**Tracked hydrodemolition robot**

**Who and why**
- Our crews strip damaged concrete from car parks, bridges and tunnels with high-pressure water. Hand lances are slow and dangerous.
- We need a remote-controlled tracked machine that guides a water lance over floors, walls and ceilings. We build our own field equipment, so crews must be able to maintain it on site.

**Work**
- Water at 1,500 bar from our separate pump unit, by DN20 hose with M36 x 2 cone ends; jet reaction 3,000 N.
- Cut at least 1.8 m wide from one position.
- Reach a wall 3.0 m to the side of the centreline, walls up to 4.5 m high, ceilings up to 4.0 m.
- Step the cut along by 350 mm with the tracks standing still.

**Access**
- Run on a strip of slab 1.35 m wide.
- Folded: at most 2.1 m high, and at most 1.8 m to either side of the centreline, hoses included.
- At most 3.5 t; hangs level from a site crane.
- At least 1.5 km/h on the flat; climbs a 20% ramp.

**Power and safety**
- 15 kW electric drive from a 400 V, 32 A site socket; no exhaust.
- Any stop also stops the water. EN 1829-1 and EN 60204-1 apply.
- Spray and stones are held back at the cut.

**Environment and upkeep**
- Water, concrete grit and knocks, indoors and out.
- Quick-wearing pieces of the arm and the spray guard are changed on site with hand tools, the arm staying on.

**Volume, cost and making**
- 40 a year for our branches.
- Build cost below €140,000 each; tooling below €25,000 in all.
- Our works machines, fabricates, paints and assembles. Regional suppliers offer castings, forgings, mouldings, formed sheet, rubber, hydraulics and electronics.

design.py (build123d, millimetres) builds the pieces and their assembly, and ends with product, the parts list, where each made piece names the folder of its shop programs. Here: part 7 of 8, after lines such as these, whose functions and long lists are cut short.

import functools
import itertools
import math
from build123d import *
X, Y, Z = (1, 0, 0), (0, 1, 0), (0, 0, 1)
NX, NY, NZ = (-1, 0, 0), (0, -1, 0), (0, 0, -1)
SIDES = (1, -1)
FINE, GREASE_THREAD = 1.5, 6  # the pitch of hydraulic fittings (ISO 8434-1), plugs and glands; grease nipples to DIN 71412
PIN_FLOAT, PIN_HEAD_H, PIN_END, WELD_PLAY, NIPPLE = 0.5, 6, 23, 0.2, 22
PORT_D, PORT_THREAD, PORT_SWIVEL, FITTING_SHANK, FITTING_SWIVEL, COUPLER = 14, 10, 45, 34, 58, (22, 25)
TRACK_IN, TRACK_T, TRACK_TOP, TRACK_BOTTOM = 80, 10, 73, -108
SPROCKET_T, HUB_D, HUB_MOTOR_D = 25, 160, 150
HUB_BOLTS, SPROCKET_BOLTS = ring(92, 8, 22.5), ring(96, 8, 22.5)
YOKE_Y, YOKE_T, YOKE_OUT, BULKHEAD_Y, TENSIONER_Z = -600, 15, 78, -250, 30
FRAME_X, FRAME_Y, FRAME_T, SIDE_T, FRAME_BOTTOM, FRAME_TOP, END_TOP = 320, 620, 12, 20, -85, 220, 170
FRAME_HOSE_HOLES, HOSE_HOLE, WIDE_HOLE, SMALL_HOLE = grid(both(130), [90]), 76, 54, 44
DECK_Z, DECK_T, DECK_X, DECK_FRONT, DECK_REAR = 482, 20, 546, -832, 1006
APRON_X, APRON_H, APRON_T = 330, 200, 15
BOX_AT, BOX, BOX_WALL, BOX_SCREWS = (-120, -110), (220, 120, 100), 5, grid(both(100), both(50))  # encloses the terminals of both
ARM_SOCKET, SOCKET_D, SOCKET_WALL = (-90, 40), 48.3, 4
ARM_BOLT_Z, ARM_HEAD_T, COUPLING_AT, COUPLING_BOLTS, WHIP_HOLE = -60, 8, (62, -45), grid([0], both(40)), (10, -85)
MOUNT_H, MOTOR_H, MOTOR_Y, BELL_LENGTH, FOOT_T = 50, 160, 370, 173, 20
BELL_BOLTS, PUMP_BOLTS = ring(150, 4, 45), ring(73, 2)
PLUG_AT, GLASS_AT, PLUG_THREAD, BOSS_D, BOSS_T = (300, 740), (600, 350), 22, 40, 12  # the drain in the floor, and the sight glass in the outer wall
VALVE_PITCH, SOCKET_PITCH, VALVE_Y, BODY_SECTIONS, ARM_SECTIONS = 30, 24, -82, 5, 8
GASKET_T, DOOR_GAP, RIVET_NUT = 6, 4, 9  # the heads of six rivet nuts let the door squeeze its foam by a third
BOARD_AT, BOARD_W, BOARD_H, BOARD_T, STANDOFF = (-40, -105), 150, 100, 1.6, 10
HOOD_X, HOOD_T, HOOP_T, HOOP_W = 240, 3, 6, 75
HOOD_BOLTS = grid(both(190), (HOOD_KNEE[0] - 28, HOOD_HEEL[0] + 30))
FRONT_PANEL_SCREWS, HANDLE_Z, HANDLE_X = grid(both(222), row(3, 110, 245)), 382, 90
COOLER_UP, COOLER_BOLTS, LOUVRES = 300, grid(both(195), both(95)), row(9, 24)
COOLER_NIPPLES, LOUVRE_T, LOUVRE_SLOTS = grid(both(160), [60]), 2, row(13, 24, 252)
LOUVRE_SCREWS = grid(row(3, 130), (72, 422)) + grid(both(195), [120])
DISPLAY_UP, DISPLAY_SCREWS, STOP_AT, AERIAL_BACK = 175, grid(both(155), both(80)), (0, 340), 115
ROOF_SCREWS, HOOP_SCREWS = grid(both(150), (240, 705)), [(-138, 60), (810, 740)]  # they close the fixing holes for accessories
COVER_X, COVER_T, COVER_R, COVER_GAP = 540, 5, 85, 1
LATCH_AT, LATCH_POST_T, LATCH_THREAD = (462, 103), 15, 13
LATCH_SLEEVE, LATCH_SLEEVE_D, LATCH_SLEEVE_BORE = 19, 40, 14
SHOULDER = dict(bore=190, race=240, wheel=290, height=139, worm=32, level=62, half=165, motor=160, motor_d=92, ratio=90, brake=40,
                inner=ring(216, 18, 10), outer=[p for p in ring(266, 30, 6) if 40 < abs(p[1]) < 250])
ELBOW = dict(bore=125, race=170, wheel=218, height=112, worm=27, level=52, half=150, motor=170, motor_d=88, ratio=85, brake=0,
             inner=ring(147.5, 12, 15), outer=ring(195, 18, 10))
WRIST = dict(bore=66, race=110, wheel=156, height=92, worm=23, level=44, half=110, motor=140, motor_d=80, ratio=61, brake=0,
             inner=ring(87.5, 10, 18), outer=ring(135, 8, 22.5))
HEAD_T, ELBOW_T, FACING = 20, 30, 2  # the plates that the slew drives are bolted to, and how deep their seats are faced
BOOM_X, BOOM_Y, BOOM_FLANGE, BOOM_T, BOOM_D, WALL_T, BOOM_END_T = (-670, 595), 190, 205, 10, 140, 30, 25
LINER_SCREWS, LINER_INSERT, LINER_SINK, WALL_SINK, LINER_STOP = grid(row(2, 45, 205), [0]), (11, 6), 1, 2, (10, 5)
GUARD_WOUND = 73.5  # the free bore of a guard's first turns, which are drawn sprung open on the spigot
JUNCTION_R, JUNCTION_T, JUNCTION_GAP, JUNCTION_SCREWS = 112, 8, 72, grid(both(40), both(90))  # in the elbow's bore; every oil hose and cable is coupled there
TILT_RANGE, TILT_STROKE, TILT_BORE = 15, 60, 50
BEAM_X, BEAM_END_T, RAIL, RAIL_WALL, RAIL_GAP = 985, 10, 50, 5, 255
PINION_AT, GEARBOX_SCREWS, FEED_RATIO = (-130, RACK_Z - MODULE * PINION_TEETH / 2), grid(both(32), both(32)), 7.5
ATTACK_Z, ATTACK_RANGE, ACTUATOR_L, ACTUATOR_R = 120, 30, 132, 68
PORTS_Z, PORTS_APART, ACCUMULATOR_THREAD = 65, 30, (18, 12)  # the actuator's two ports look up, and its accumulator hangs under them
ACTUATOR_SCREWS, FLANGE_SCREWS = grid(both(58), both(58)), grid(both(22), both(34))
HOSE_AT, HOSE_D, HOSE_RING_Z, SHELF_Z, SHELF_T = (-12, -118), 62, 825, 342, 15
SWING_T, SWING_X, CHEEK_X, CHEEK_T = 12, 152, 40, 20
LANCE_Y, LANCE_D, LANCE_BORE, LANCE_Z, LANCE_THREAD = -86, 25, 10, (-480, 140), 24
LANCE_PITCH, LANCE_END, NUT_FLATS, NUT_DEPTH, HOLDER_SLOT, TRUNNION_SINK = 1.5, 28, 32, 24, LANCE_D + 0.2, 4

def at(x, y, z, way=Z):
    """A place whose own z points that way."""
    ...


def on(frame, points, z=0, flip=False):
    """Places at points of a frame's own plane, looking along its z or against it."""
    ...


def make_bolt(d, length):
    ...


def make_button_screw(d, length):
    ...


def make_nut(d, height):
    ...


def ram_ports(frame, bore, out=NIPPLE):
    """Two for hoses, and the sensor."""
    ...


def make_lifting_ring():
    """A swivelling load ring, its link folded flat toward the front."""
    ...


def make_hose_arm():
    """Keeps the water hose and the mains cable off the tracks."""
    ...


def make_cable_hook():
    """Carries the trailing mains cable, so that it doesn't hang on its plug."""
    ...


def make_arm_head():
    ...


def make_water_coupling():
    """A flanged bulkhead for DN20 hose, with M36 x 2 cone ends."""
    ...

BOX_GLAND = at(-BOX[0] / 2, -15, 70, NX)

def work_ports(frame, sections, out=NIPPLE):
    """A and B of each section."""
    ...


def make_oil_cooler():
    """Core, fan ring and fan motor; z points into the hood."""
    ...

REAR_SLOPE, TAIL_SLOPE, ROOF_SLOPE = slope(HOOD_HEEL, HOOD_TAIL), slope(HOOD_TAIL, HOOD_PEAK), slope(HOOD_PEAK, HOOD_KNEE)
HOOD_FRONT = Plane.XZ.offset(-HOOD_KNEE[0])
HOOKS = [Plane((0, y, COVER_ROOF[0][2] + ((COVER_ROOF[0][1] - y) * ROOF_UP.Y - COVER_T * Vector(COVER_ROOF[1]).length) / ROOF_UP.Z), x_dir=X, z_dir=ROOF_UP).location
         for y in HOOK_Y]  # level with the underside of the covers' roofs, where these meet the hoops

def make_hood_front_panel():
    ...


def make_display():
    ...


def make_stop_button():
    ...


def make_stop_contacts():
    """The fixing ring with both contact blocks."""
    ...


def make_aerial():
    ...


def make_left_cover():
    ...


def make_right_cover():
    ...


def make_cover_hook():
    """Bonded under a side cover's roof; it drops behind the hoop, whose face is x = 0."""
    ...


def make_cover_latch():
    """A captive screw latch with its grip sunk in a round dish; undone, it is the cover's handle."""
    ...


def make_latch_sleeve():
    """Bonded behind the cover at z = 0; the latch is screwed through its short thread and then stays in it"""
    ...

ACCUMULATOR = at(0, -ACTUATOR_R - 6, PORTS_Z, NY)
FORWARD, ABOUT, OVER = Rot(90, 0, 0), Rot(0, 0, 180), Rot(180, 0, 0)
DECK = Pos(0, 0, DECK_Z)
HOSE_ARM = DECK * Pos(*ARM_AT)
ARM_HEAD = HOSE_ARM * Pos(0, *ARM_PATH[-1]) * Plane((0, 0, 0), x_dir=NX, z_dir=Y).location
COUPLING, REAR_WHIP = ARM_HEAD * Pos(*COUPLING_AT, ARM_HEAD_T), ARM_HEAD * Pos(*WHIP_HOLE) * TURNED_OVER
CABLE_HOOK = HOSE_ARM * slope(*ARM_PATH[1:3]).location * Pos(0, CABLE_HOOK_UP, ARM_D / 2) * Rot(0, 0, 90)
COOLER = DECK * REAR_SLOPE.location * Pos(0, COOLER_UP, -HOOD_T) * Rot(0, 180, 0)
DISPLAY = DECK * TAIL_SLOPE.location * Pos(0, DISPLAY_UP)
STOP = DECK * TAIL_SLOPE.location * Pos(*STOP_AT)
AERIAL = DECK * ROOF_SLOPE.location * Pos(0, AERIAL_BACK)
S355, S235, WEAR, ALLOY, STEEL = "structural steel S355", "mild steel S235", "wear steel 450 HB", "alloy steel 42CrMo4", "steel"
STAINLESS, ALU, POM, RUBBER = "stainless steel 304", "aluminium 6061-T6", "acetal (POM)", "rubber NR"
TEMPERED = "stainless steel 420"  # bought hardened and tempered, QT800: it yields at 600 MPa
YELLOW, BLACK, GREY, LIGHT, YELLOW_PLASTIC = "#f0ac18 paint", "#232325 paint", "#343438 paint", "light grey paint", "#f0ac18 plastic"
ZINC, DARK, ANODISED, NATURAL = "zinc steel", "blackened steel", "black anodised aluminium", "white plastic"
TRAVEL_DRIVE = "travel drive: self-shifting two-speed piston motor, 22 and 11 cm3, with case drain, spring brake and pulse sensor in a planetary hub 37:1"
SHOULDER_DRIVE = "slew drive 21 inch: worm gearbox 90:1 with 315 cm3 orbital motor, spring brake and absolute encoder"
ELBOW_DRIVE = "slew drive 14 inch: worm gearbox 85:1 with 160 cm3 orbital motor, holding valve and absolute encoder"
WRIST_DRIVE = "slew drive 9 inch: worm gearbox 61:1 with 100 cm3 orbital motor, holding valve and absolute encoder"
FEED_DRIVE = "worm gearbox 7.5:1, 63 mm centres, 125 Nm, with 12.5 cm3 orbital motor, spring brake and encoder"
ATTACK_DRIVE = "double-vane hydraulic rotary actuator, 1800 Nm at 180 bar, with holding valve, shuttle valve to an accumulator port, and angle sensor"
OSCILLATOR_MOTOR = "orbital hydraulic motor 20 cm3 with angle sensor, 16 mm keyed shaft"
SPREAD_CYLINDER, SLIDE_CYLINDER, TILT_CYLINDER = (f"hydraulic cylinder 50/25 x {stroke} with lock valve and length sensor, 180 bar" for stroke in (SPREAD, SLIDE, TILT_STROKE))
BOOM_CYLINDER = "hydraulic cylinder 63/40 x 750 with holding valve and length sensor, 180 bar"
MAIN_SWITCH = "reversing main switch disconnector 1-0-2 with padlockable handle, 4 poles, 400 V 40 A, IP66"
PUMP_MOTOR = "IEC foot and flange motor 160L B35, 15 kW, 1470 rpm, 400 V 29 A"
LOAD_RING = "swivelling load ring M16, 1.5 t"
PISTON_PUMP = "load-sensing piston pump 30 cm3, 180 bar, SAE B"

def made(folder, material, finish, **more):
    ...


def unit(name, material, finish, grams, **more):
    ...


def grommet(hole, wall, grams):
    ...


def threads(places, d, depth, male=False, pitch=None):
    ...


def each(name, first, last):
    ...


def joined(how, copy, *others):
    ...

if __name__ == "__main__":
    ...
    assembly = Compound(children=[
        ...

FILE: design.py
        COOLER * make_oil_cooler(),  # Oil cooler-1
        *[p * make_bolt(8, 16) for p in on(COOLER, COOLER_BOLTS, -HOOD_T - LOUVRE_T, True)],  # Cover bolt
        DISPLAY * make_display(),  # Display-1
        *[p * make_button_screw(6, 30) for p in on(DISPLAY, DISPLAY_SCREWS, 18)],  # Display screw
        *[p * make_nut(6, 7) for p in on(DISPLAY, DISPLAY_SCREWS, -HOOD_T, True)],  # Panel nut
        STOP * make_stop_button(),  # Stop button-1
        STOP * Pos(0, 0, -HOOD_T) * make_stop_contacts(),  # Stop contacts-1
        AERIAL * make_aerial(),  # Aerial-1
        AERIAL * OVER * Pos(0, 0, HOOD_T) * make_nut(16, 8),  # Thin nut-1
        DECK * make_hood_front_panel(),  # Hood front panel-1
        *[p * make_button_screw(6, 16) for p in on(DECK * HOOD_FRONT.location, FRONT_PANEL_SCREWS, 2)],  # Cowl screw
        *[p * make_nut(6, 7) for p in on(DECK * HOOD_FRONT.location, FRONT_PANEL_SCREWS, -HOOD_T, True)],  # Panel nut
        *[p * make_button_screw(6, 16) for p in on(DECK * REAR_SLOPE.location, LOUVRE_SCREWS, LOUVRE_T)],  # Cowl screw
        *[p * make_nut(6, 7) for p in on(DECK * REAR_SLOPE.location, LOUVRE_SCREWS, -HOOD_T, True)],  # Panel nut
        *[p * make_button_screw(6, 16) for p in on(DECK * ROOF_SLOPE.location, ROOF_SCREWS)],  # Cowl screw
        *[p * make_nut(6, 7) for p in on(DECK * ROOF_SLOPE.location, ROOF_SCREWS, -HOOD_T, True)],  # Panel nut
        *[DECK * at(side * HOOD_X, y, z, (side, 0, 0)) * make_button_screw(6, 10) for side in SIDES for y, z in HOOP_SCREWS],  # Panel screw
        *[p * make_bolt(8, 16) for p in on(DECK, HOOD_BOLTS, HOOD_T)],  # Cover bolt

        # Left cover
        DECK * make_left_cover(),  # Left cover-1
        *[DECK * hook * Pos(HOOD_X, 0, 0) * make_cover_hook() for hook in HOOKS],  # Cover hook

        # Right cover
        DECK * make_right_cover(),  # Right cover-1
        *[DECK * hook * ABOUT * Pos(HOOD_X, 0, 0) * make_cover_hook() for hook in HOOKS],  # Cover hook
        *[DECK * at(side * (COVER_X - COVER_T), *LATCH_AT, (-side, 0, 0)) * make_latch_sleeve() for side in SIDES],  # Latch sleeve
        *[DECK * at(side * COVER_X, *LATCH_AT, (side, 0, 0)) * make_cover_latch() for side in SIDES],  # Cover latch

        # Hose arm
        HOSE_ARM * make_hose_arm(),  # Hose arm-1
        ARM_HEAD * make_arm_head(),  # Arm head-1
        CABLE_HOOK * make_cable_hook(),  # Cable hook-1
        REAR_WHIP * make_lifting_ring(),  # Whip ring-2
        ARM_HEAD * Pos(*WHIP_HOLE, ARM_HEAD_T) * make_nut(16, 8),  # Thin nut-2
        HOSE_ARM * at(SOCKET_D / 2, 0, ARM_BOLT_Z, X) * make_bolt(10, 65),  # Arm bolt-1
        HOSE_ARM * at(-SOCKET_D / 2, 0, ARM_BOLT_Z, NX) * make_nut(10, 11),  # Lock nut M10-2
        COUPLING * make_water_coupling(),  # Water coupling-1
        *[p * make_bolt(8, 20) for p in on(COUPLING, COUPLING_BOLTS, 12)],  # Filter bolt
    ])

    product = {
        "name": "Tracked hydrodemolition robot",
        "yearly": 40,
        "pieces": {
            "Pin nut": {"bought": "ISO7040 M16"},
            "Pin": made("pin", ALLOY, ZINC),
            "Lug": made("lug", S355, BLACK),
            "Frame side": made("frame_side", S355, BLACK),
            "Frame end": made("frame_end", S355, BLACK),
            "Frame tie": made("frame_tie", S355, BLACK),
            "Sleeve": made("sleeve", S355, BLACK),
            "Sleeve plug": unit("ribbed end plug for square tube 120 x 120 x 8", "LDPE", "black plastic", 95),
            "Slide rail": made("slide_rail", S355, BLACK),
            "Slide pad": made("slide_pad", POM, NATURAL),
            "Pad screw": {"bought": "ISO10642 M8x25"},
            "Guide collar": made("guide_collar", S355, BLACK),
            "Guide bush": made("guide_bush", POM, NATURAL),
            "Beam wiper": made("beam_wiper", "rubber NBR", "black rubber"),
            "Wiper plate": made("wiper_plate", S235, ZINC),
            "Collar bolt": {"bought": "ISO4017 M8x25"},
            "Frame grommet": grommet(HOSE_HOLE, FRAME_T, 25),
            "Spread cylinder barrel": unit(SPREAD_CYLINDER, STEEL, BLACK, 4500),
            "Spread cylinder rod": unit(SPREAD_CYLINDER, STEEL, "chrome", 2600),
            "Slide cylinder barrel": unit(SLIDE_CYLINDER, STEEL, BLACK, 4900),
            "Slide cylinder rod": unit(SLIDE_CYLINDER, STEEL, "chrome", 2700),
            "Track inner plate": made("track_inner_plate", S355, GREY),
            "Track rib": made("track_rib", S355, GREY),
            "Track bulkhead": made("track_bulkhead", S355, GREY),
            "Spread beam": made("spread_beam", S355, BLACK),
            "Beam cap": made("beam_cap", S355, BLACK),
            "Shoe spigot": made("shoe_spigot", S355, BLACK),
            "Track outer plate": made("track_outer_plate", S355, GREY),
            "Idler guide": made("idler_guide", S355, GREY),
            "Track top plate": made("track_top_plate", S355, GREY),
            "Yoke plate": made("yoke_plate", S355, BLACK),
            "Yoke arm": made("yoke_arm", S355, BLACK),
            "Tensioner": unit("track tensioner: grease cylinder with recoil spring", STEEL, BLACK, 6500, threads=threads([at(0, 0, BULKHEAD_Y - YOKE_Y - YOKE_T), at(0, 0, 0, NZ)], 16, 26)),
            "Track bolt": {"bought": "ISO4017 M16x35"},
            "Idler axle": unit("sealed track idler 300", STEEL, BLACK, 1200, threads=threads([at(0, 0, YOKE_OUT - YOKE_T), at(0, 0, YOKE_T - YOKE_OUT, NZ)], 16, 30)),
            "Idler": unit("sealed track idler 300", STEEL, BLACK, 20000),
            "Idler screw": {"bought": "ISO4762 M16x40"},
            "Roller axle": unit("sealed bottom roller 136", STEEL, BLACK, 800, threads=threads([at(0, 0, TRACK_IN), at(0, 0, -TRACK_IN, NZ)], 16, 30)),
            "Roller": unit("sealed bottom roller 136", STEEL, BLACK, 7500),
            "Inner track bolt": {"bought": "ISO4017 M16x45"},
            "Travel motor": unit(TRAVEL_DRIVE, STEEL, BLACK, 19000, threads=threads(on(Pos(), HUB_BOLTS, -TRACK_IN, True), 12, 20)),
            "Travel hub": unit(TRAVEL_DRIVE, STEEL, GREY, 17000, threads=threads(on(Pos(), SPROCKET_BOLTS, -SPROCKET_T / 2), 12, 20)),
            "Drive screw": {"bought": "ISO4762 M12x35"},
            "Sprocket": made("sprocket", WEAR, BLACK),
            "Sprocket screw": {"bought": "ISO4762 M12x40", "finish": DARK},
            "Rubber track": unit("rubber track belt 250 x 72 x 58 with steel cords", "rubber NR", "black rubber", 82000),
            "Beam shoe": made("beam_shoe", POM, NATURAL),
            "Shoe plate": made("shoe_plate", S235, ZINC),
            "Deck": made("deck", S355, BLACK),
            "Deck guide": made("deck_guide", S355, BLACK),
            "Deck lug": made("deck_lug", S355, BLACK),
            "Apron": made("apron", S355, BLACK),
            "Tow eye": made("tow_eye", S355, BLACK),
            "Latch post": made("latch_post", S355, BLACK),
            "Arm socket": made("arm_socket", S235, BLACK),
            "Deck grommet": grommet(HOSE_HOLE, DECK_T, 33),
            "Guide shim": made("guide_shim", STAINLESS, "stainless steel"),
            "Guide liner": made("guide_liner", POM, NATURAL),
            "Guide bolt": {"bought": "ISO4017 M6x55"},
            "Keeper shim": made("keeper_shim", "stainless steel 304", "stainless steel"),
            "Keeper": made("keeper", S355, BLACK),
            "Keeper bolt": {"bought": "ISO4017 M16x40"},
            "Keeper pad": made("keeper_pad", POM, NATURAL),
            "Lifting ring": unit(LOAD_RING, STEEL, BLACK, 450, threads=threads([Pos()], 16, DECK_T - 1, male=True)),
            "Apron grommet": grommet(SMALL_HOLE, APRON_T, 14),
            "Water clamp": unit("hose clamp DIN 3015-1, group 3, for 22 mm", "PP", "black plastic", 35),
            "Water clamp screw": {"bought": "ISO4762 M6x35"},
            "Motor mount": unit("rubber buffer mount 75 x 50 M12, tapped hole and stud cut to 18", "rubber NR", "black rubber", 480, threads=threads([at(0, 0, MOUNT_H)], 12, 17) + threads([Pos()], 12, DECK_T - 2, male=True)),
            "Pump motor": unit(PUMP_MOTOR, "cast iron", "#3c5a78 paint", 98000),
            "Pump motor rotor": unit(PUMP_MOTOR, STEEL, STEEL, 42000),
            "Motor foot bolt": {"bought": "ISO4017 M12x35"},
            "Shaft coupling": unit("jaw coupling 42/22.22, keyed, 265 Nm", STEEL, STEEL, 2600),
            "Bell housing": unit("bell housing IEC 160 B5 to SAE B", "aluminium A356", "aluminium", 5200, threads=threads(on(Pos(), PUMP_BOLTS, BELL_LENGTH), 12, 20)),
            "Bell bolt": {"bought": "ISO4017 M16x60"},
            "Pump": unit(PISTON_PUMP, "cast iron", BLACK, 14000),
            "Pump rotor": unit(PISTON_PUMP, STEEL, STEEL, 3000),
            "Pump screw": {"bought": "ISO4762 M12x30"},
            "Body valve bank": unit("valve bank: 5 proportional sections and dump valve, 24 V 1.2 A a coil", "cast iron", GREY, 12000),
            "Valve screw": {"bought": "ISO4762 M8x30"},
            "Tank shell": made("tank_shell", S235, BLACK),
            "Tank side": made("tank_side", S235, BLACK),
            "Tank end": made("tank_end", S235, BLACK),
            "Tank baffle": made("tank_baffle", S235, BLACK),
            "Tank rim": made("tank_rim", S235, BLACK),
            "Tank boss": made("tank_boss", S235, BLACK),
            "Drain plug": unit("magnetic drain plug DIN 908 M22 x 1.5 with sealing ring", STEEL, ZINC, 55, threads=threads([Pos()], PLUG_THREAD, 14, male=True, pitch=FINE)),
            "Sight glass": unit("oil sight glass M22 x 1.5 with sealing ring", "brass C360", "brass", 60, threads=threads([Pos()], PLUG_THREAD, 10, male=True, pitch=FINE)),
            "Tank gasket": made("tank_gasket", "rubber NBR", "black rubber"),
            "Tank lid": made("tank_lid", S235, BLACK),
            "Lid bolt": {"bought": "ISO4017 M8x20"},
            "Tank bolt": {"bought": "ISO4017 M10x20"},
            "Return filter": unit("tank-top return filter, 10 micron, 60 l/min", "aluminium A356", "aluminium", 1800),
            "Suction strainer": unit("tank-top suction strainer, G1", "aluminium A356", "aluminium", 1500),
            "Filter bolt": {"bought": "ISO4017 M8x20"},
            "Breather": unit("flanged tank filler with strainer and breather cap, 60 mm neck", "PA6", "black plastic", 350),
            "Level switch": unit("oil level and temperature sensor, M16 x 1.5, 24 V", "brass C360", "brass", 250, threads=threads([Pos()], 16, 12, male=True, pitch=FINE)),
            "Bulkhead fitting": unit("hydraulic bulkhead fitting ISO 8434-1 10L, M16 x 1.5, DN8", STEEL, ZINC, 90, threads=threads([Pos()], 16, FITTING_SHANK, male=True, pitch=FINE)),
            "Cabinet body": made("cabinet_body", S235, LIGHT),
            "Cabinet end": made("cabinet_end", S235, LIGHT),
            "Cabinet foot": made("cabinet_foot", S235, LIGHT),
            "Cabinet drain": unit("drain and breather plug M12 x 1.5, IP66", "PA6", "light grey plastic", 3, threads=threads([Pos()], 12, 6, male=True, pitch=FINE)),
            "Cabinet bolt": {"bought": "ISO4017 M8x40"},
            "Cover bolt": {"bought": "ISO4017 M8x16"},
            "Main breaker": unit("main breaker with 30 mA residual current trip, 3 poles and neutral, 400 V 32 A", "PC-ABS V0", "light grey plastic", 520),
            "Main contactor": unit("safety contactor with mirror contact, 400 V 40 A, coil 24 V 5 W", "PC-ABS V0", "dark grey plastic", 900),
            "Soft starter": unit("soft starter with overload trip and thermistor input, 400 V 15 kW 32 A", "PC-ABS V0", "dark grey plastic", 1600),
            "Power supply": unit("enclosed power supply 24 V 600 W, 25 A, with input fuse", "aluminium 5052-H32", "aluminium", 1100),
            "Controller": unit("sealed mobile controller with tilt sensor and modem, 24 V 40 W, CAN", "PC-ABS V0", "black plastic", 1300),
            "Radio receiver": unit("safety radio receiver with two stop contacts and Bluetooth pump link, 24 V 5 W, CAN", "PC-ABS V0", "orange plastic", 450),
            "Earth terminals": unit("protective earth terminal bar, 12 ways, 6 mm2", "brass C360", "green plastic", 140),
            "Safety relay": unit("two-channel safety relay with feedback loop and monitored reset, 4 contacts 6 A, 24 V 3 W", "PC-ABS V0", "yellow plastic", 380),
            "Phase relay": unit("phase sequence and phase loss relay with lamp, 3 x 400 V, contact 5 A", "PC-ABS V0", "light grey plastic", 120),
            "Device screw": {"bought": "ISO4762 M4x8"},
            "Earth washer": unit("serrated lock washer DIN 6798 A M5", "spring steel", ZINC, 0.3),
            "Earth lug": unit("earth ring terminal lug 6 mm2, M5", "copper", "tin", 4),
            "Earth screw": {"bought": "ISO4762 M5x16", "finish": ZINC},
            "Earth nut": {"bought": "ISO7040 M5"},
            "Standoff": unit("hexagon standoff M3 x 10, male and female", "brass C360", "brass", 2, threads=threads([at(0, 0, STANDOFF)], 3, 7) + threads([Pos()], 3, 6, male=True)),
            "Relay board": made("relay_board", "FR4", "green"),
            "Board screw": {"bought": "ISO4762 M3x6"},
            "Power gland": unit("cable gland M25 x 1.5", "PA6", "black plastic", 20, threads=threads([Pos()], 25, 8, male=True, pitch=1.5)),
            "Signal gland": unit("cable gland M16 x 1.5", "PA6", "black plastic", 9, threads=threads([Pos()], 16, 8, male=True, pitch=1.5)),
            "Cabinet door": made("cabinet_door", S235, LIGHT),
            "Door gasket": unit("self-adhesive EPDM foam seal strip 12 x 6, joined to a frame", "foam", "black rubber", 22),
            "Door spacer": unit("rivet nut M6 with a 4 mm spacer head, 9 x 12", STEEL, ZINC, 6, threads=threads([at(0, 0, DOOR_GAP)], 6, DOOR_GAP + 12)),
            "Door screw": {"bought": "ISO7380 M6x20", "finish": ZINC},
            "Panel nut": {"bought": "ISO7040 M6"},
            "Mains inlet": unit("appliance inlet IEC 60309, 5 pins, 400 V 32 A, IP67", "PA6", "red plastic", 300),
            "Main switch": unit(MAIN_SWITCH, "PA6", "yellow plastic", 260),
            "Switch handle": unit(MAIN_SWITCH, "PA6", "red plastic", 50),
            "Pump stop socket": unit("flanged socket, 4 poles, 24 V 6 A, IP67", "PA6", "blue plastic", 190),
            "Inlet box": unit("gasketed back box 220 x 120 x 100, IP66", "PC V0", "light grey plastic", 620,
                              threads=threads(on(Pos(), BOX_SCREWS, flip=True), 5, 18) + threads([BOX_GLAND], 25, BOX_WALL, pitch=FINE)),
            "Box screw": {"bought": "ISO4762 M5x30"},
            "Inlet screw": {"bought": "ISO4762 M5x16"},
            "Tower base": made("tower_base", S355, BLACK),
            "Tower wall": made("tower_wall", S355, BLACK),
            "Tower gusset": made("tower_gusset", S355, BLACK),
            "Tower band": made("tower_band", S355, GREY),
            "Panel tab": made("panel_tab", S355, BLACK),
            "Lifting eye": made("lifting_eye", S355, BLACK),
            "Dowel": unit("dowel pin ISO 8734, 16 m6 x 40", "bearing steel 100Cr6", STEEL, 62),
            "Flange bolt": {"bought": "ISO4017 M16x40"},
            "Shoulder gear case": unit(SHOULDER_DRIVE, "ductile iron", GREY, 72000, threads=threads(on(Pos(), SHOULDER["inner"], -FACING, True), 16, 32)),
            "Shoulder ring": unit(SHOULDER_DRIVE, STEEL, DARK, 62000, threads=threads(on(Pos(), SHOULDER["outer"], SHOULDER["height"] + FACING), 16, 30)),
            "Shoulder worm": unit(SHOULDER_DRIVE, STEEL, STEEL, 5300),
            "Shoulder brake": unit(SHOULDER_DRIVE, STEEL, BLACK, 3200),
            "Shoulder motor": unit(SHOULDER_DRIVE, "cast iron", GREY, 7000),
            "Shoulder motor shaft": unit(SHOULDER_DRIVE, STEEL, STEEL, 1050),
            "Shoulder encoder": unit(SHOULDER_DRIVE, "aluminium 6061-T6", BLACK, 350),
            "Slew bolt": {"bought": "ISO4762 M16x45"},
            "Elbow bolt": {"bought": "ISO4762 M16x50"},
            "Arm valve bank": unit("valve bank: 8 proportional sections with pressure sensor, 24 V 1.2 A a coil", "cast iron", GREY, 18000,
                                   threads=threads([p for pair in work_ports(Pos(), ARM_SECTIONS)[1:] for p in pair], PORT_D, NIPPLE - 10, male=True, pitch=FINE)),
            "Port swivel": unit("in-line ball-bearing hose swivel M14 x 1.5, 350 bar", STEEL, ZINC, 85, threads=threads([OVER], PORT_D, PORT_THREAD, pitch=FINE)),
            "Tower panel": made("tower_panel", S235, YELLOW),
            "Tower arch": made("tower_arch", S235, YELLOW),
            "Dark cover bolt": {"bought": "ISO7380 M8x12", "finish": DARK},
            "Tower skirt": made("tower_skirt", S235, GREY),
            "Band cover": made("band_cover", S235, GREY),
            "Panel screw": {"bought": "ISO7380 M6x10", "finish": ZINC},
            "Cowl screw": {"bought": "ISO7380 M6x16", "finish": ZINC},
            "Tower cowl": made("tower_cowl", "ASA", YELLOW_PLASTIC),
            "Cowl washer": unit("wide washer DIN 9021, 6.4 x 18 x 1.6", STEEL, ZINC, 2.8),
            "Ring guard": made("ring_guard", S235, YELLOW),
            "Saddle": made("saddle", S355, YELLOW),
            "Ring screw": {"bought": "ISO4762 M16x45", "finish": DARK},
            "Clamp seat": made("clamp_seat", S355, BLACK),
            "Boom back": made("boom_back", S355, BLACK),
            "Boom end": made("boom_end", S355, BLACK),
            "Boom wall": made("boom_wall", S355, BLACK),
            "Boom end bolt": {"bought": "ISO4017 M12x45"},
            "Boom grommet": grommet(SMALL_HOLE, BOOM_T, 11),
            "Rear guard lug": made("rear_guard_lug", S355, BLACK),
            "Guard spigot": made("guard_spigot", S235, BLACK),
            "Boom clamp": made("boom_clamp", S355, BLACK),
            "Clamp bolt": {"bought": "ISO4017 M16x90"},
            "Liner stop": made("liner_stop", S235, BLACK),
            "Liner shim": made("liner_shim", STAINLESS, "stainless steel"),
            "Boom liner": made("boom_liner", POM, "black plastic"),
            "Liner screw": {"bought": "ISO10642 M8x16", "finish": DARK},
            "Wall liner screw": {"bought": "ISO10642 M8x35", "finish": DARK},
            "Liner insert": unit("knurled press-in insert for plastics M8, 11 x 6", "brass C360", "brass", 2.3, threads=threads([OVER], 8, LINER_INSERT[1])),
            "Mouth plate": made("mouth_plate", S355, BLACK),
            "Boom wiper": made("boom_wiper", "rubber NBR", "black rubber"),
            "Mouth screw": {"bought": "ISO4762 M10x30", "finish": DARK},
            "Water swivel": unit("water swivel elbow on a foot, DN13, M24 x 1.5, 1500 bar", STAINLESS, "stainless steel", 900),
            "Water swivel screw": {"bought": "ISO4762 M8x45"},
            "Boom cylinder barrel": unit(BOOM_CYLINDER, STEEL, BLACK, 9500),
            "Boom cylinder rod": unit(BOOM_CYLINDER, STEEL, "chrome", 10000),
            "Inner boom": made("inner_boom", S355, BLACK),
            "Inner boom back": made("inner_boom_back", S355, BLACK),
            "Inner boom flange": made("inner_boom_flange", S355, BLACK),
            "Pin boss": made("pin_boss", S355, BLACK),
            "Elbow collar": made("elbow_collar", S355, BLACK),
            "Elbow plate": made("elbow_plate", S355, BLACK),
            "Elbow rib": made("elbow_rib", S355, BLACK),
            "Swivel bracket": made("swivel_bracket", S355, BLACK),
            "Boom pin": made("boom_pin", ALLOY, DARK),
            "Pin circlip": unit("retaining ring DIN 471 for a 20 shaft", "spring steel", DARK, 1.5),
            "Boom face": made("boom_face", S355, BLACK),
            "Boom bolt": {"bought": "ISO4017 M12x35"},
            "Hose guard": unit(f"hose guard spring 76 x 7 x 460, first two turns wound to {GUARD_WOUND} inside, stainless", "stainless steel 304", "stainless steel", 1500),
            "Elbow gear case": unit(ELBOW_DRIVE, "ductile iron", GREY, 33000, threads=threads(on(Pos(), ELBOW["inner"], -FACING, True), 16, 32)),
            "Elbow ring": unit(ELBOW_DRIVE, STEEL, DARK, 30000, threads=threads(on(Pos(), ELBOW["outer"], ELBOW["height"] + FACING), 16, 30)),

            "Elbow worm": unit(ELBOW_DRIVE, STEEL, STEEL, 3400),
            "Elbow motor": unit(ELBOW_DRIVE, "cast iron", GREY, 6500),
            "Elbow motor shaft": unit(ELBOW_DRIVE, STEEL, STEEL, 850),
            "Elbow encoder": unit(ELBOW_DRIVE, "aluminium 6061-T6", BLACK, 350),
            "Forearm tube": made("forearm_tube", S355, YELLOW),
            "Forearm collar": made("forearm_collar", S355, YELLOW),
            "Forearm doubler": made("forearm_doubler", S355, YELLOW),
            "Forearm head": made("forearm_head", S355, YELLOW),
            "Forearm rib": made("forearm_rib", S355, YELLOW),
            "Forearm rim": made("forearm_rim", S235, YELLOW),
            "Front guard bracket": made("front_guard_bracket", S355, BLACK),
            "Wrist plate": made("wrist_plate", S355, YELLOW),
            "Wrist rim": made("wrist_rim", S355, YELLOW),
            "Wrist rib": made("wrist_rib", S355, YELLOW),
            "Wrist gear case": unit(WRIST_DRIVE, "ductile iron", GREY, 21000, threads=threads(on(Pos(), WRIST["inner"], -FACING, True), 16, 32)),
            "Wrist ring": unit(WRIST_DRIVE, STEEL, DARK, 19000, threads=threads(on(Pos(), WRIST["outer"], WRIST["height"] + FACING), 16, 30)),
            "Wrist worm": unit(WRIST_DRIVE, STEEL, STEEL, 1850),
            "Wrist motor": unit(WRIST_DRIVE, "cast iron", GREY, 4500),
            "Wrist motor shaft": unit(WRIST_DRIVE, STEEL, STEEL, 600),
            "Wrist encoder": unit(WRIST_DRIVE, "aluminium 6061-T6", BLACK, 350),
            "Junction plate": made("junction_plate", S355, BLACK),
            "Junction spacer": made("junction_spacer", S235, ZINC),
            "Junction screw": {"bought": "ISO4762 M8x90"},
            "Swivel fitting": unit("ball-bearing bulkhead hose swivel 10L, M16 x 1.5, 350 bar", STEEL, ZINC, 150, threads=threads([Pos()], 16, FITTING_SHANK, male=True, pitch=FINE)),
            "Sensor coupler": unit("M12 panel feed-through, 5 poles, IP67, mounting thread M16 x 1.5", "brass C360", "nickel", 35, threads=threads([Pos()], 16, COUPLER[0], male=True, pitch=FINE)),
            "Junction grommet": grommet(SMALL_HOLE, JUNCTION_T, 10),
            "Cross tube": made("cross_tube", S355, BLACK),
            "Tilt hub": made("tilt_hub", S355, BLACK),
            "Tilt lever": made("tilt_lever", S355, BLACK),
            "Tilt ear": made("tilt_ear", S355, BLACK),
            "Tilt pin": made("tilt_pin", ALLOY, ZINC),
            "Pin stop": made("pin_stop", S235, BLACK),
            "Hub grommet": grommet(SMALL_HOLE, HEAD_T - FACING, 15),
            "Tilt bush": unit("wrapped bronze bush with grease hole, 20 x 23 x 25", "phosphor bronze", "bronze", 20),
            "Grease nipple": unit("straight lubricating nipple, cone head, M6 x 1", STEEL, ZINC, 3.1, threads=threads([Pos()], GREASE_THREAD, 5.5, male=True)),
            "Tilt cylinder barrel": unit(TILT_CYLINDER, STEEL, BLACK, 2500, threads=threads(ram_ports(FORWARD, TILT_BORE)[:2], PORT_D, NIPPLE - 10, male=True, pitch=FINE)),
            "Tilt cylinder rod": unit(TILT_CYLINDER, STEEL, "chrome", 1700),
            "Beam rail": made("beam_rail", S355, BLACK),
            "Beam web": made("beam_web", S355, BLACK),
            "Beam hanger": made("beam_hanger", S355, BLACK),
            "Beam ram lug": made("beam_ram_lug", S355, BLACK),
            "Rack pad": made("rack_pad", S355, BLACK),
            "Beam end": made("beam_end", S355, BLACK),
            "Beam foot": made("beam_foot", S355, BLACK),
            "Carriage stop": made("carriage_stop", S235, BLACK),
            "Rack": made("rack", "steel C45", DARK),
            "Home sensor": unit("flat inductive sensor, 5 mm range, 24 V, PNP", "PBT-GF30", "yellow plastic", 12),
            "Sensor screw": {"bought": "ISO4762 M3x10", "finish": ZINC},
            "Rack screw": {"bought": "ISO7380 M8x35", "finish": ZINC},
            "Rack stop screw": {"bought": "ISO7380 M8x12", "finish": ZINC},
            "Buffer": unit("rubber buffer 40 x 40 with M8 stud", "rubber NR", "black rubber", 80, threads=threads([Pos()], 8, BEAM_END_T, male=True)),
            "Carriage wheel": made("carriage_wheel", POM, "#e0a93a plastic"),
            "Wheel bearing inner ring": unit("double-row ball bearing 3204-2RS C3, stainless", TEMPERED, "stainless steel", 89),
            "Wheel bearing outer ring": unit("double-row ball bearing 3204-2RS C3, stainless", TEMPERED, "stainless steel", 79),
            "Distance ring": made("distance_ring", TEMPERED, "stainless steel"),
            "Wheel spacer": made("wheel_spacer", TEMPERED, "stainless steel"),
            "Wheel axle": made("wheel_axle", TEMPERED, "stainless steel"),
            "Wheel washer": unit("heavy washer DIN 7349, 17 x 40 x 6, 200 HV", STEEL, ZINC, 48),
            "Carriage plate": made("carriage_plate", S355, BLACK),
            "Striker": made("striker", S355, BLACK),
            "Hose shelf": made("hose_shelf", S355, BLACK),
            "Hose post": made("hose_post", S235, BLACK),
            "Hose saddle": made("hose_saddle", S355, BLACK),
            "Clamp pad": made("clamp_pad", S235, BLACK),
            "Shelf grommet": grommet(WIDE_HOLE, SHELF_T, 18),
            "Feed gearbox": unit(FEED_DRIVE, "aluminium A356", BLACK, 4200, threads=threads(on(Pos(), GEARBOX_SCREWS, flip=True), 8, 16)),
            "Feed wheel": unit(FEED_DRIVE, STEEL, STEEL, 1900),
            "Feed worm": unit(FEED_DRIVE, STEEL, STEEL, 520),
            "Feed motor": unit(FEED_DRIVE, "cast iron", BLACK, 1900),
            "Feed motor shaft": unit(FEED_DRIVE, STEEL, STEEL, 250),
            "Feed brake": unit(FEED_DRIVE, STEEL, BLACK, 1200),
            "Feed encoder": unit(FEED_DRIVE, "aluminium 6061-T6", GREY, 450),
            "Pinion": made("pinion", "steel C45", DARK),
            "Set screw": {"bought": "ISO4026 M6x6"},
            "Gearbox screw": {"bought": "ISO10642 M8x25"},
            "Attack actuator": unit(ATTACK_DRIVE, STEEL, BLACK, 8500,
                                    threads=threads(on(Pos(), ACTUATOR_SCREWS, flip=True), 10, 16) + threads([ACCUMULATOR], ACCUMULATOR_THREAD[0], ACCUMULATOR_THREAD[1] + 3, pitch=FINE)),
            "Attack shaft": unit(ATTACK_DRIVE, STEEL, STEEL, 3000, threads=threads(on(Pos(), FLANGE_SCREWS, ACTUATOR_L), 12, 17)),
            "Accumulator": unit("diaphragm accumulator 0.32 l, 210 bar, charged to 30 bar, M18 x 1.5", STEEL, BLACK, 1300, threads=threads([Pos()], *ACCUMULATOR_THREAD, male=True, pitch=FINE)),
            "Actuator screw": {"bought": "ISO10642 M10x25"},
            "Hose cap": made("hose_cap", S355, BLACK),
            "Hose clamp bolt": {"bought": "ISO4017 M8x30"},
            "Wheel adjuster": {"bought": "ISO4026 M8x25"},
            "Swing plate": made("swing_plate", S355, BLACK),
            "Swing grommet": grommet(WIDE_HOLE, SWING_T, 16),
            "Whip ring": unit(LOAD_RING, STEEL, BLACK, 450, threads=threads([Pos()], 16, DECK_T - 1, male=True)),
            "Crank cheek": made("crank_cheek", ALU, ANODISED),
            "Cheek dowel": unit("dowel pin ISO 8734, 6 m6 x 20, stainless", TEMPERED, "stainless steel", 4.3),
            "Crank carrier": made("crank_carrier", ALLOY, DARK),
            "Crank housing": made("crank_housing", ALU, ANODISED),
            "Crank bearing inner ring": unit("double-row ball bearing 3205-2RS C3, stainless", TEMPERED, "stainless steel", 105),
            "Crank bearing outer ring": unit("double-row ball bearing 3205-2RS C3, stainless", TEMPERED, "stainless steel", 88),
            "Crank circlip": unit("retaining ring DIN 471 for a 25 shaft", "spring steel", DARK, 2),
            "Crank disc": made("crank_disc", S355, ZINC),
            "Disc screw": {"bought": "ISO7380 M8x25"},
            "Oscillator motor": unit(OSCILLATOR_MOTOR, "cast iron", BLACK, 1700),
            "Oscillator shaft": unit(OSCILLATOR_MOTOR, STEEL, STEEL, 300),
            "Oscillator screw": {"bought": "ISO4762 M8x40"},
            "Trunnion cheek": made("trunnion_cheek", ALU, ANODISED),
            "Cheek screw": {"bought": "ISO4762 M8x25"},
            "Flange screw": {"bought": "ISO4762 M12x25"},
            "Trunnion bearing inner ring": unit("sealed ball bearing 6204-2RS C3, stainless", TEMPERED, "stainless steel", 61),
            "Trunnion bearing outer ring": unit("sealed ball bearing 6204-2RS C3, stainless", TEMPERED, "stainless steel", 53),
            "Lance holder": made("lance_holder", STAINLESS, "stainless steel"),
            "Lance": made("lance", TEMPERED, "stainless steel", threads=threads([at(0, 0, LANCE_Z[1]), at(0, 0, LANCE_Z[0], NZ)], LANCE_THREAD, LANCE_END, male=True, pitch=LANCE_PITCH)),
            "Holder cap": made("holder_cap", STAINLESS, "stainless steel"),
            "Cap screw": {"bought": "ISO7380 M8x25"},
            "Trunnion": made("trunnion", STAINLESS, "stainless steel"),
            "Trunnion screw": {"bought": "ISO4762 M10x60"},
            "Link": made("link", ALU, ANODISED),
            "Link bearing inner ring": unit("sealed ball bearing 6001-2RS C3, stainless", TEMPERED, "stainless steel", 12),
            "Link bearing outer ring": unit("sealed ball bearing 6001-2RS C3, stainless", TEMPERED, "stainless steel", 11),
            "Crank pin": made("crank_pin", STAINLESS, "stainless steel"),
            "Holder pin": made("holder_pin", STAINLESS, "stainless steel"),
            "Link screw": {"bought": "ISO7380 M8x30"},
            "Nozzle": unit("jet nozzle: ceramic insert in a stainless holder with 60 degree cone, bore 3.6, 1500 bar", STAINLESS, "stainless steel", 25),
            "Nozzle nut": made("nozzle_nut", TEMPERED, "stainless steel", threads=threads([at(0, 0, NUT_DEPTH + 1)], LANCE_THREAD, NUT_DEPTH, pitch=LANCE_PITCH)),
            "Lance swivel": unit("water swivel elbow M24 x 1.5 with 60 degree cone, 1500 bar", STAINLESS, "stainless steel", 320, threads=threads([Pos()], LANCE_THREAD, NUT_DEPTH, pitch=LANCE_PITCH)),
            "Lance cover": made("lance_cover", S235, BLACK),
            "Lance cover side": made("lance_cover_side", S235, BLACK),
            "Cover ring": unit("eye bolt DIN 580 M10, stainless", STAINLESS, "stainless steel", 110, threads=threads([Pos()], 10, 17, male=True)),
            "Lock nut M10": {"bought": "ISO7040 M10"},
            "Shroud wall": made("shroud_wall", S355, YELLOW),
            "Shroud hoop": made("shroud_hoop", S355, YELLOW),
            "Shroud end frame": made("shroud_end_frame", S355, YELLOW),
            "Hoop rib": made("hoop_rib", S355, YELLOW),
            "Shroud bracket": made("shroud_bracket", S355, YELLOW),
            "Hoop bolt": {"bought": "ISO4017 M8x25"},
            "Hoop nut": {"bought": "ISO7040 M8"},
            "Shroud end cover": made("shroud_end_cover", S355, YELLOW),
            "End cover screw": {"bought": "ISO7380 M8x16", "finish": DARK},
            "Slot strip": made("slot_strip", RUBBER, "black rubber"),
            "Clamp bar": made("clamp_bar", S235, YELLOW),
            "Strip screw": {"bought": "ISO4017 M6x30"},
            "Strip nut": {"bought": "ISO7040 M6"},
            "Front skirt": made("front_skirt", RUBBER, "black rubber"),
            "Rear flap": made("rear_flap", RUBBER, "black rubber"),
            "Skirt screw": {"bought": "ISO7380 M6x20", "finish": DARK},
            "Left skirt": made("left_skirt", RUBBER, "black rubber"),
            "Right skirt": made("right_skirt", RUBBER, "black rubber"),
            "End bar": made("end_bar", S235, YELLOW),
            "Skirt splice": made("skirt_splice", S235, BLACK),
            "Splice screw": {"bought": "ISO7380 M8x30", "finish": ZINC},
            "Splice washer": unit("wide washer DIN 9021, 8.4 x 24 x 2", STEEL, ZINC, 6.2),
            "Splice nut": {"bought": "ISO7040 M8"},
            "Foot bolt": {"bought": "ISO4017 M12x30"},
            "Hood top": made("hood_top", S235, BLACK),
            "Hood hoop": made("hood_hoop", S235, BLACK),
            "Hood tail": made("hood_tail", S235, BLACK),
            "Hood rear": made("hood_rear", S235, BLACK),
            "Louvre panel": made("louvre_panel", S235, BLACK),
            "Hood handle": made("hood_handle", S235, BLACK),
            "Oil cooler": unit("oil cooler 5 kW with fan 24 V 120 W", "aluminium 3003-H14", BLACK, 6500, threads=threads(on(Pos(), COOLER_BOLTS, flip=True), 8, 16)),
            "Display": unit("sealed colour display with keys, 7 inch, 24 V 10 W, CAN", "PC-ABS", "black plastic", 1900),
            "Display screw": {"bought": "ISO7380 M6x30"},
            "Stop button": unit("red mushroom stop head, latching, M22", "PA6", "red plastic", 28, threads=threads([Pos()], 22, 13, male=True, pitch=1.5)),
            "Stop contacts": unit("contact blocks 2 NC 24 V 3 A with fixing ring M22", "PA6", "grey plastic", 32, threads=threads([Pos()], 22, 11, pitch=1.5)),
            "Aerial": unit("puck aerial for radio, Bluetooth and modem", "ASA", "black plastic", 160, threads=threads([Pos()], 16, 15, male=True)),
            "Thin nut": {"bought": "ISO4035 M16"},
            "Hood front panel": made("hood_front_panel", S235, BLACK),
            "Left cover": made("left_cover", "ASA", YELLOW_PLASTIC),
            "Cover hook": made("cover_hook", STAINLESS, "stainless steel"),
            "Right cover": made("right_cover", "ASA", YELLOW_PLASTIC),
            "Latch sleeve": made("latch_sleeve", ALU, "aluminium"),
            "Cover latch": unit("recessed captive screw latch with steel stud M12", "PA6-GF30", "#26282e plastic", 150,
                                threads=threads([at(0, 0, -COVER_T - LATCH_SLEEVE)], 12, LATCH_THREAD, male=True)),
            "Hose arm": made("hose_arm", S235, BLACK),
            "Arm head": made("arm_head", S355, BLACK),
            "Cable hook": made("cable_hook", S235, BLACK),
            "Arm bolt": {"bought": "ISO4017 M10x65"},
            "Water coupling": unit("flanged bulkhead coupling DN20, M36 x 2, 1500 bar", STAINLESS, "stainless steel", 900),
        },
        "bodies": {
            "frame": [*each("Frame side", 1, 2), *each("Frame end", 1, 2), *each("Sleeve", 1, 4), *each("Lug", 1, 6), *each("Slide rail", 1, 2),
                *each("Slide pad", 1, 2), *each("Pad screw", 1, 6), *each("Guide collar", 1, 8), *each("Collar bolt", 1, 16),
                *each("Frame grommet", 1, 2), *each("Spread cylinder barrel", 1, 2), "Pin-1", "Pin-3", "Pin-5", "Pin nut-1", "Pin nut-3", "Pin nut-5",
                "Slide cylinder barrel-1", "Frame tie-1", *each("Guide bush", 1, 8), *each("Beam wiper", 1, 4), *each("Wiper plate", 1, 4),
                *each("Sleeve plug", 1, 4)],
            "left track": ["Spread cylinder rod-1", "Track inner plate-1", "Track bulkhead-1", *each("Spread beam", 1, 2), *each("Beam cap", 1, 2),
                *each("Lug", 7, 8), "Track outer plate-1", "Track top plate-1", "Yoke plate-1", *each("Yoke arm", 1, 2), "Tensioner-1",
                *each("Track bolt", 1, 9), "Idler axle-1", *each("Idler screw", 1, 2), *each("Roller axle", 1, 5), *each("Inner track bolt", 1, 5),
                "Travel motor-1", *each("Drive screw", 1, 8), "Rubber track-1", "Pin-2", "Pin nut-2", *each("Beam shoe", 1, 4),
                *each("Shoe spigot", 1, 2), *each("Shoe plate", 1, 2), *each("Idler guide", 1, 4), *each("Track rib", 1, 2)],
            "left idler": ["Idler-1"],
            "left roller 1": ["Roller-1"],
            "left roller 2": ["Roller-2"],
            "left roller 3": ["Roller-3"],
            "left roller 4": ["Roller-4"],
            "left roller 5": ["Roller-5"],
            "left sprocket": ["Travel hub-1", "Sprocket-1", *each("Sprocket screw", 1, 8)],
            "right track": ["Spread cylinder rod-2", "Track inner plate-2", "Track bulkhead-2", *each("Spread beam", 3, 4), *each("Beam cap", 3, 4),
                *each("Lug", 9, 10), "Track outer plate-2", "Track top plate-2", "Yoke plate-2", *each("Yoke arm", 3, 4), "Tensioner-2",
                *each("Track bolt", 10, 18), "Idler axle-2", *each("Idler screw", 3, 4), *each("Roller axle", 6, 10), *each("Inner track bolt", 6, 10),
                "Travel motor-2", *each("Drive screw", 9, 16), "Rubber track-2", "Pin-4", "Pin nut-4", *each("Beam shoe", 5, 8),
                *each("Shoe spigot", 3, 4), *each("Shoe plate", 3, 4), *each("Idler guide", 5, 8), *each("Track rib", 3, 4)],
            "right idler": ["Idler-2"],
            "right roller 1": ["Roller-6"],
            "right roller 2": ["Roller-7"],
            "right roller 3": ["Roller-8"],
            "right roller 4": ["Roller-9"],
            "right roller 5": ["Roller-10"],
            "right sprocket": ["Travel hub-2", "Sprocket-2", *each("Sprocket screw", 9, 16)],
            "body": ["Slide cylinder rod-1", "Deck-1", *each("Deck guide", 1, 2), *each("Deck lug", 1, 2), "Apron-1", "Tow eye-1",
                *each("Latch post", 1, 2), "Arm socket-1", "Pin-6", *each("Pin nut", 6, 10), *each("Deck grommet", 1, 5), *each("Keeper shim", 1, 2),
                *each("Keeper", 1, 2), *each("Keeper bolt", 1, 10), *each("Motor mount", 1, 4), "Pump motor-1", *each("Motor foot bolt", 1, 4),
                "Bell housing-1", *each("Bell bolt", 1, 4), "Pump-1", *each("Pump screw", 1, 2), "Body valve bank-1", *each("Valve screw", 1, 8),
                "Tank shell-1", "Tank side-1", *each("Tank end", 1, 2), "Tank lid-1", *each("Tank bolt", 1, 4), "Return filter-1",
                "Suction strainer-1", *each("Filter bolt", 1, 8), "Breather-1", "Level switch-1", *each("Bulkhead fitting", 1, 3), "Cabinet body-1",
                *each("Cabinet end", 1, 2), *each("Cover bolt", 1, 8), "Main breaker-1", "Main contactor-1", "Soft starter-1", "Power supply-1",
                "Controller-1", "Radio receiver-1", *each("Device screw", 1, 18), *each("Earth washer", 1, 4), *each("Earth lug", 1, 4),
                *each("Earth screw", 1, 3), *each("Earth nut", 1, 2), *each("Standoff", 1, 6), "Relay board-1", *each("Board screw", 1, 6),
                *each("Power gland", 1, 3), *each("Signal gland", 1, 10), "Cabinet door-1", "Door gasket-1", *each("Door spacer", 1, 6),
                *each("Door screw", 1, 6), *each("Panel nut", 1, 22), "Mains inlet-1", *each("Inlet screw", 1, 12), "Tower base-1", "Tower wall-1",
                *each("Tower gusset", 1, 2), "Tower band-1", *each("Panel tab", 1, 8), *each("Lifting eye", 1, 2), *each("Flange bolt", 1, 8),
                "Shoulder gear case-1", "Shoulder brake-1", "Shoulder motor-1", "Shoulder encoder-1", *each("Slew bolt", 1, 18), "Arm valve bank-1",
                "Tower panel-1", *each("Dark cover bolt", 1, 8), "Tower skirt-1", *each("Band cover", 1, 2), *each("Panel screw", 1, 12), *each("Cowl screw", 1, 8),
                *each("Cowl screw", 13, 30), "Tower cowl-1", *each("Cowl washer", 1, 4), "Hood top-1", *each("Hood hoop", 1, 2), "Hood rear-1",
                "Hood handle-1", "Oil cooler-1", "Display-1", *each("Display screw", 1, 4), "Stop button-1", "Stop contacts-1", "Aerial-1",
                *each("Thin nut", 1, 2), "Hood front panel-1", "Left cover-1", *each("Cover hook", 1, 4), "Right cover-1", *each("Cover latch", 1, 2),
                "Hose arm-1", "Arm head-1", "Arm bolt-1", "Lock nut M10-2", "Water coupling-1", *each("Keeper pad", 1, 2), *each("Pad screw", 7, 12),
                *each("Lifting ring", 1, 2), "Tank baffle-1", "Tank rim-1", *each("Tank boss", 1, 2), "Drain plug-1", "Sight glass-1", "Tank gasket-1",
                *each("Lid bolt", 1, 12), "Earth terminals-1", "Main switch-1", "Switch handle-1", "Inlet box-1", *each("Box screw", 1, 4),
                *each("Dowel", 1, 2), "Tower arch-1", "Hood tail-1", "Louvre panel-1", *each("Latch sleeve", 1, 2), "Cable hook-1",
                *each("Guide shim", 1, 2), *each("Guide liner", 1, 2), *each("Guide bolt", 1, 8), "Apron grommet-1", *each("Water clamp", 1, 3),
                *each("Water clamp screw", 1, 6), *each("Cabinet foot", 1, 2), "Cabinet drain-1", *each("Cabinet bolt", 1, 4), "Safety relay-1",
                "Phase relay-1", "Pump stop socket-1", *each("Port swivel", 1, 14), "Whip ring-2"],
            "pump shaft": ["Pump motor rotor-1", "Shaft coupling-1", "Pump rotor-1"],
            "boom": ["Shoulder ring-1", *each("Ring guard", 1, 2), "Saddle-1", *each("Ring screw", 1, 20), *each("Clamp seat", 1, 4), "Boom back-1",
                "Boom end-1", *each("Lug", 11, 12), *each("Boom wall", 1, 2), *each("Rear guard lug", 1, 2), "Guard spigot-1",
                *each("Boom clamp", 1, 4), *each("Clamp bolt", 1, 12), *each("Boom liner", 1, 6), "Boom cylinder barrel-1", "Pin-7", "Pin nut-11",
                "Boom face-1", *each("Boom bolt", 1, 12), "Hose guard-1", *each("Liner shim", 1, 6), *each("Liner insert", 1, 12),
                *each("Wall liner screw", 1, 4), *each("Liner screw", 1, 8), *each("Liner stop", 1, 2), *each("Mouth plate", 1, 4), *each("Boom wiper", 1, 2),
                *each("Mouth screw", 1, 4), "Water clamp-4", *each("Water clamp screw", 7, 8), "Water swivel-1", *each("Water swivel screw", 1, 2),
                *each("Dowel", 3, 10), *each("Boom end bolt", 1, 4), "Boom grommet-1"],
            "shoulder worm": ["Shoulder worm-1", "Shoulder motor shaft-1"],
            "inner boom": ["Inner boom-1", "Elbow collar-1", "Elbow plate-1", *each("Elbow rib", 1, 2), "Boom cylinder rod-1", "Boom pin-1",
                "Pin circlip-1", "Elbow gear case-1", "Elbow motor-1", "Elbow encoder-1", *each("Elbow bolt", 1, 12), "Inner boom back-1",
                *each("Inner boom flange", 1, 2), *each("Pin boss", 1, 2), "Swivel bracket-1", "Water swivel-2", *each("Water swivel screw", 3, 4), *each("Dowel", 11, 12)],
            "forearm": ["Elbow ring-1", "Forearm tube-1", *each("Forearm collar", 1, 2), "Forearm head-1", *each("Forearm rib", 1, 2), "Forearm rim-1",
                "Front guard bracket-1", "Guard spigot-2", "Wrist plate-1", "Wrist rim-1", *each("Wrist rib", 1, 2), "Wrist gear case-1",
                "Wrist motor-1", "Wrist encoder-1", *each("Slew bolt", 19, 28), *each("Ring screw", 21, 38), "Hose guard-2",
                *each("Forearm doubler", 1, 4), *each("Dowel", 13, 16), "Junction plate-1", *each("Junction spacer", 1, 4),
                *each("Junction screw", 1, 4), *each("Swivel fitting", 1, 10), *each("Sensor coupler", 1, 6), "Junction grommet-1"],
            "elbow worm": ["Elbow worm-1", "Elbow motor shaft-1"],
            "tilt frame": ["Wrist ring-1", "Cross tube-1", "Tilt hub-1", *each("Tilt lever", 1, 2), *each("Tilt ear", 1, 2),
                *each("Slew bolt", 29, 36), *each("Tilt bush", 1, 2), "Pin-8", "Pin nut-12", "Pin stop-1", *each("Dowel", 17, 18), "Hub grommet-1",
                *each("Grease nipple", 1, 2)],
            "wrist worm": ["Wrist worm-1", "Wrist motor shaft-1"],
            "tilt barrel": ["Tilt cylinder barrel-1", *each("Port swivel", 15, 16)],
            "tilt rod": ["Tilt cylinder rod-1"],
            "beam": [*each("Beam rail", 1, 2), *each("Beam web", 1, 4), *each("Beam hanger", 1, 4), *each("Beam ram lug", 1, 2),
                *each("Rack pad", 1, 5), *each("Beam end", 1, 2), *each("Beam foot", 1, 2), *each("Tilt pin", 1, 2), "Pin-9", *each("Pin nut", 13, 15), "Rack-1",
                "Home sensor-1", *each("Sensor screw", 1, 2), *each("Rack screw", 1, 10), *each("Rack stop screw", 1, 5), *each("Buffer", 1, 2), *each("Shroud wall", 1, 2),
                *each("Shroud hoop", 1, 2), *each("Shroud end frame", 1, 2), *each("Hoop rib", 1, 4), *each("Shroud bracket", 1, 2),
                *each("Hoop bolt", 1, 16), *each("Hoop nut", 1, 16), *each("Shroud end cover", 1, 2), *each("End cover screw", 1, 10),
                *each("Slot strip", 1, 2), *each("Clamp bar", 1, 4), *each("Strip screw", 1, 20), *each("Strip nut", 1, 20), "Front skirt-1", "Rear flap-1",
                *each("Skirt screw", 1, 28), "Left skirt-1", "Right skirt-1", *each("End bar", 1, 2), *each("Skirt splice", 1, 2),
                *each("Splice screw", 1, 10), *each("Splice washer", 1, 10), *each("Splice nut", 1, 10), *each("Foot bolt", 1, 4),
                *each("Pin stop", 2, 4), *each("Carriage stop", 1, 2)],
            "carriage": [*each("Wheel bearing inner ring", 1, 8), *each("Wheel spacer", 1, 4), *each("Wheel axle", 1, 4), "Carriage plate-1",
                "Hose shelf-1", "Hose post-1", "Hose saddle-1", "Feed gearbox-1", "Feed motor-1", "Feed encoder-1", *each("Gearbox screw", 1, 4),
                "Attack actuator-1", *each("Actuator screw", 1, 4), "Hose cap-1", *each("Hose clamp bolt", 1, 2), *each("Bulkhead fitting", 4, 7),
                *each("Wheel adjuster", 1, 2), *each("Pin nut", 16, 19), *each("Wheel washer", 1, 4), *each("Striker", 1, 2), "Shelf grommet-1",
                "Feed brake-1", *each("Distance ring", 1, 4), "Clamp pad-1", "Water clamp-5", *each("Water clamp screw", 9, 10), "Accumulator-1"],
            **{f"carriage wheel {k}": [f"Carriage wheel-{k}", f"Wheel bearing outer ring-{k}", f"Wheel bearing outer ring-{k + 4}"] for k in range(1, 5)},
            "pinion": ["Feed wheel-1", "Pinion-1", "Set screw-1"],
            "feed worm": ["Feed worm-1", "Feed motor shaft-1"],
            "lance unit": ["Attack shaft-1", "Swing plate-1", "Crank cheek-1", "Crank housing-1", "Crank bearing outer ring-1", "Oscillator motor-1",
                *each("Oscillator screw", 1, 2), "Trunnion cheek-1", *each("Cheek screw", 1, 5), *each("Flange screw", 1, 4),
                *each("Trunnion bearing outer ring", 1, 2), "Lance cover-1", *each("Lance cover side", 1, 2), "Cover ring-1", "Lock nut M10-1",
                *each("Cowl screw", 9, 12), "Swing grommet-1", *each("Cheek dowel", 1, 2), "Whip ring-1"],
            "crank": ["Crank carrier-1", "Crank bearing inner ring-1", "Crank circlip-1", "Crank disc-1", *each("Disc screw", 1, 2),
                "Oscillator shaft-1", "Link bearing inner ring-1", "Crank pin-1", "Link screw-1"],
            "lance": [*each("Trunnion bearing inner ring", 1, 2), "Lance holder-1", "Lance-1", "Holder cap-1", *each("Cap screw", 1, 6),
                *each("Trunnion", 1, 2), *each("Trunnion screw", 1, 2), "Link bearing inner ring-2", "Holder pin-1", "Link screw-2",
                "Nozzle-1", "Nozzle nut-1", "Lance swivel-1"],
            "link": ["Link-1", *each("Link bearing outer ring", 1, 2)],
        },
        "joins": [
            *joined("weld", "Frame side-1", *each("Frame end", 1, 2), *each("Sleeve", 1, 4), *each("Lug", 3, 4), "Slide rail-1", "Frame tie-1", *each("Guide collar", 1, 2)),
            *joined("weld", "Frame end-1", "Frame side-2", "Frame tie-1"), *joined("weld", "Frame end-2", "Frame side-2"), *joined("weld", "Frame tie-1", *each("Lug", 5, 6)),
            *joined("weld", "Frame side-2", *each("Sleeve", 1, 4), *each("Lug", 1, 2), "Slide rail-2", "Frame tie-1", *each("Guide collar", 3, 4)),
            *[[f"Guide collar-{k + 4}", f"Guide collar-{k}", "weld"] for k in range(1, 5)], *[[f"Shoe spigot-{k}", f"Beam cap-{k}", "weld"] for k in range(1, 5)],
            *joined("weld", "Track inner plate-1", "Track bulkhead-1", *each("Spread beam", 1, 2), *each("Lug", 7, 8), "Track top plate-1", *each("Idler guide", 1, 2)),
            *joined("weld", "Track inner plate-1", *each("Track rib", 1, 2)), *joined("weld", "Track inner plate-2", *each("Track rib", 3, 4)),
            *[[f"Sleeve plug-{k}", f"Sleeve-{k}", "press"] for k in range(1, 5)],
            *joined("weld", "Spread beam-1", "Beam cap-1"), *joined("weld", "Spread beam-2", "Beam cap-2"), *joined("weld", "Track bulkhead-1", "Track outer plate-1"),
            *joined("weld", "Track outer plate-1", "Track top plate-1", *each("Idler guide", 3, 4)), *joined("weld", "Yoke plate-1", *each("Yoke arm", 1, 2)),
            *joined("weld", "Track inner plate-2", "Track bulkhead-2", *each("Spread beam", 3, 4), *each("Lug", 9, 10), "Track top plate-2", *each("Idler guide", 7, 8)),
            *joined("weld", "Spread beam-3", "Beam cap-3"), *joined("weld", "Spread beam-4", "Beam cap-4"), *joined("weld", "Track bulkhead-2", "Track outer plate-2"),
            *joined("weld", "Track outer plate-2", "Track top plate-2", *each("Idler guide", 5, 6)), *joined("weld", "Yoke plate-2", *each("Yoke arm", 3, 4)),
            *joined("weld", "Deck-1", *each("Deck guide", 1, 2), *each("Deck lug", 1, 2), "Apron-1", *each("Latch post", 1, 2), "Arm socket-1"),
            *joined("weld", "Apron-1", "Tow eye-1"), *joined("press", "Pump motor rotor-1", "Shaft coupling-1"), *joined("press", "Shaft coupling-1", "Pump rotor-1"),
            *joined("weld", "Tank shell-1", "Tank side-1", *each("Tank end", 1, 2), "Tank baffle-1", "Tank rim-1", *each("Tank boss", 1, 2)),
            *joined("weld", "Tank side-1", *each("Tank end", 1, 2), "Tank baffle-1", "Tank rim-1"), *joined("weld", "Tank rim-1", *each("Tank end", 1, 2)),
            *joined("weld", "Cabinet body-1", *each("Cabinet end", 1, 2), *each("Cabinet foot", 1, 2)),
            *joined("crimp", "Cabinet end-2", *each("Door spacer", 1, 3)), *joined("crimp", "Cabinet end-1", *each("Door spacer", 4, 6)),
            *joined("glue", "Cabinet door-1", "Door gasket-1"), *joined("weld", "Tower base-1", "Tower wall-1", *each("Tower gusset", 1, 2), "Tower band-1"),
            *joined("weld", "Tower wall-1", *each("Tower gusset", 1, 2), "Tower band-1"),
            *joined("weld", "Tower band-1", *each("Panel tab", 1, 8), *each("Lifting eye", 1, 2)), *joined("press", "Tower wall-1", *each("Dowel", 1, 2)),
            *joined("weld", "Saddle-1", *each("Ring guard", 1, 2), *each("Clamp seat", 1, 4)), *joined("press", "Saddle-1", *each("Dowel", 3, 4)),
            *joined("weld", "Boom wall-2", "Liner stop-1"), *joined("weld", "Boom wall-1", "Liner stop-2"),
            *[[f"Liner insert-{k}", f"Boom liner-{(k + 1) // 2}", "press"] for k in range(1, 13)],
            *joined("press", "Boom wall-1", *each("Dowel", 5, 10)[::2]), *joined("press", "Boom wall-2", *each("Dowel", 5, 10)[1::2]),
            *joined("press", "Elbow plate-1", *each("Dowel", 11, 12)), *joined("press", "Forearm head-1", *each("Dowel", 13, 14)),
            *joined("press", "Wrist plate-1", *each("Dowel", 15, 16)), *joined("press", "Tilt hub-1", *each("Dowel", 17, 18)),
            *joined("weld", "Boom back-1", *each("Boom wall", 1, 2), *each("Rear guard lug", 1, 2)),
            *joined("weld", "Boom end-1", *each("Lug", 11, 12)), *joined("weld", "Rear guard lug-1", "Guard spigot-1"),
            *joined("weld", "Rear guard lug-2", "Guard spigot-1"), *joined("weld", "Elbow plate-1", "Swivel bracket-1"),
            *joined("weld", "Inner boom-1", "Elbow collar-1", "Pin boss-1", *each("Inner boom flange", 1, 2)), *joined("weld", "Elbow collar-1", *each("Inner boom flange", 1, 2)),
            *joined("weld", "Inner boom back-1", "Elbow collar-1", "Pin boss-2", *each("Inner boom flange", 1, 2)),
            *joined("weld", "Elbow collar-1", "Elbow plate-1", *each("Elbow rib", 1, 2)), *joined("weld", "Elbow plate-1", *each("Elbow rib", 1, 2)),
            *joined("press", "Pin boss-1", "Boom pin-1"), *joined("snap", "Boom pin-1", "Pin circlip-1"), *joined("press", "Guard spigot-1", "Hose guard-1"),
            *joined("weld", "Forearm tube-1", *each("Forearm collar", 1, 2), *each("Forearm doubler", 1, 4)), *joined("weld", "Forearm collar-2", *each("Forearm doubler", 3, 4)),
            *joined("weld", "Forearm collar-1", "Forearm head-1", *each("Forearm rib", 1, 2), *each("Forearm doubler", 1, 2)),
            *joined("weld", "Forearm head-1", *each("Forearm rib", 1, 2), "Forearm rim-1"), *joined("weld", "Forearm rib-1", "Front guard bracket-1"),
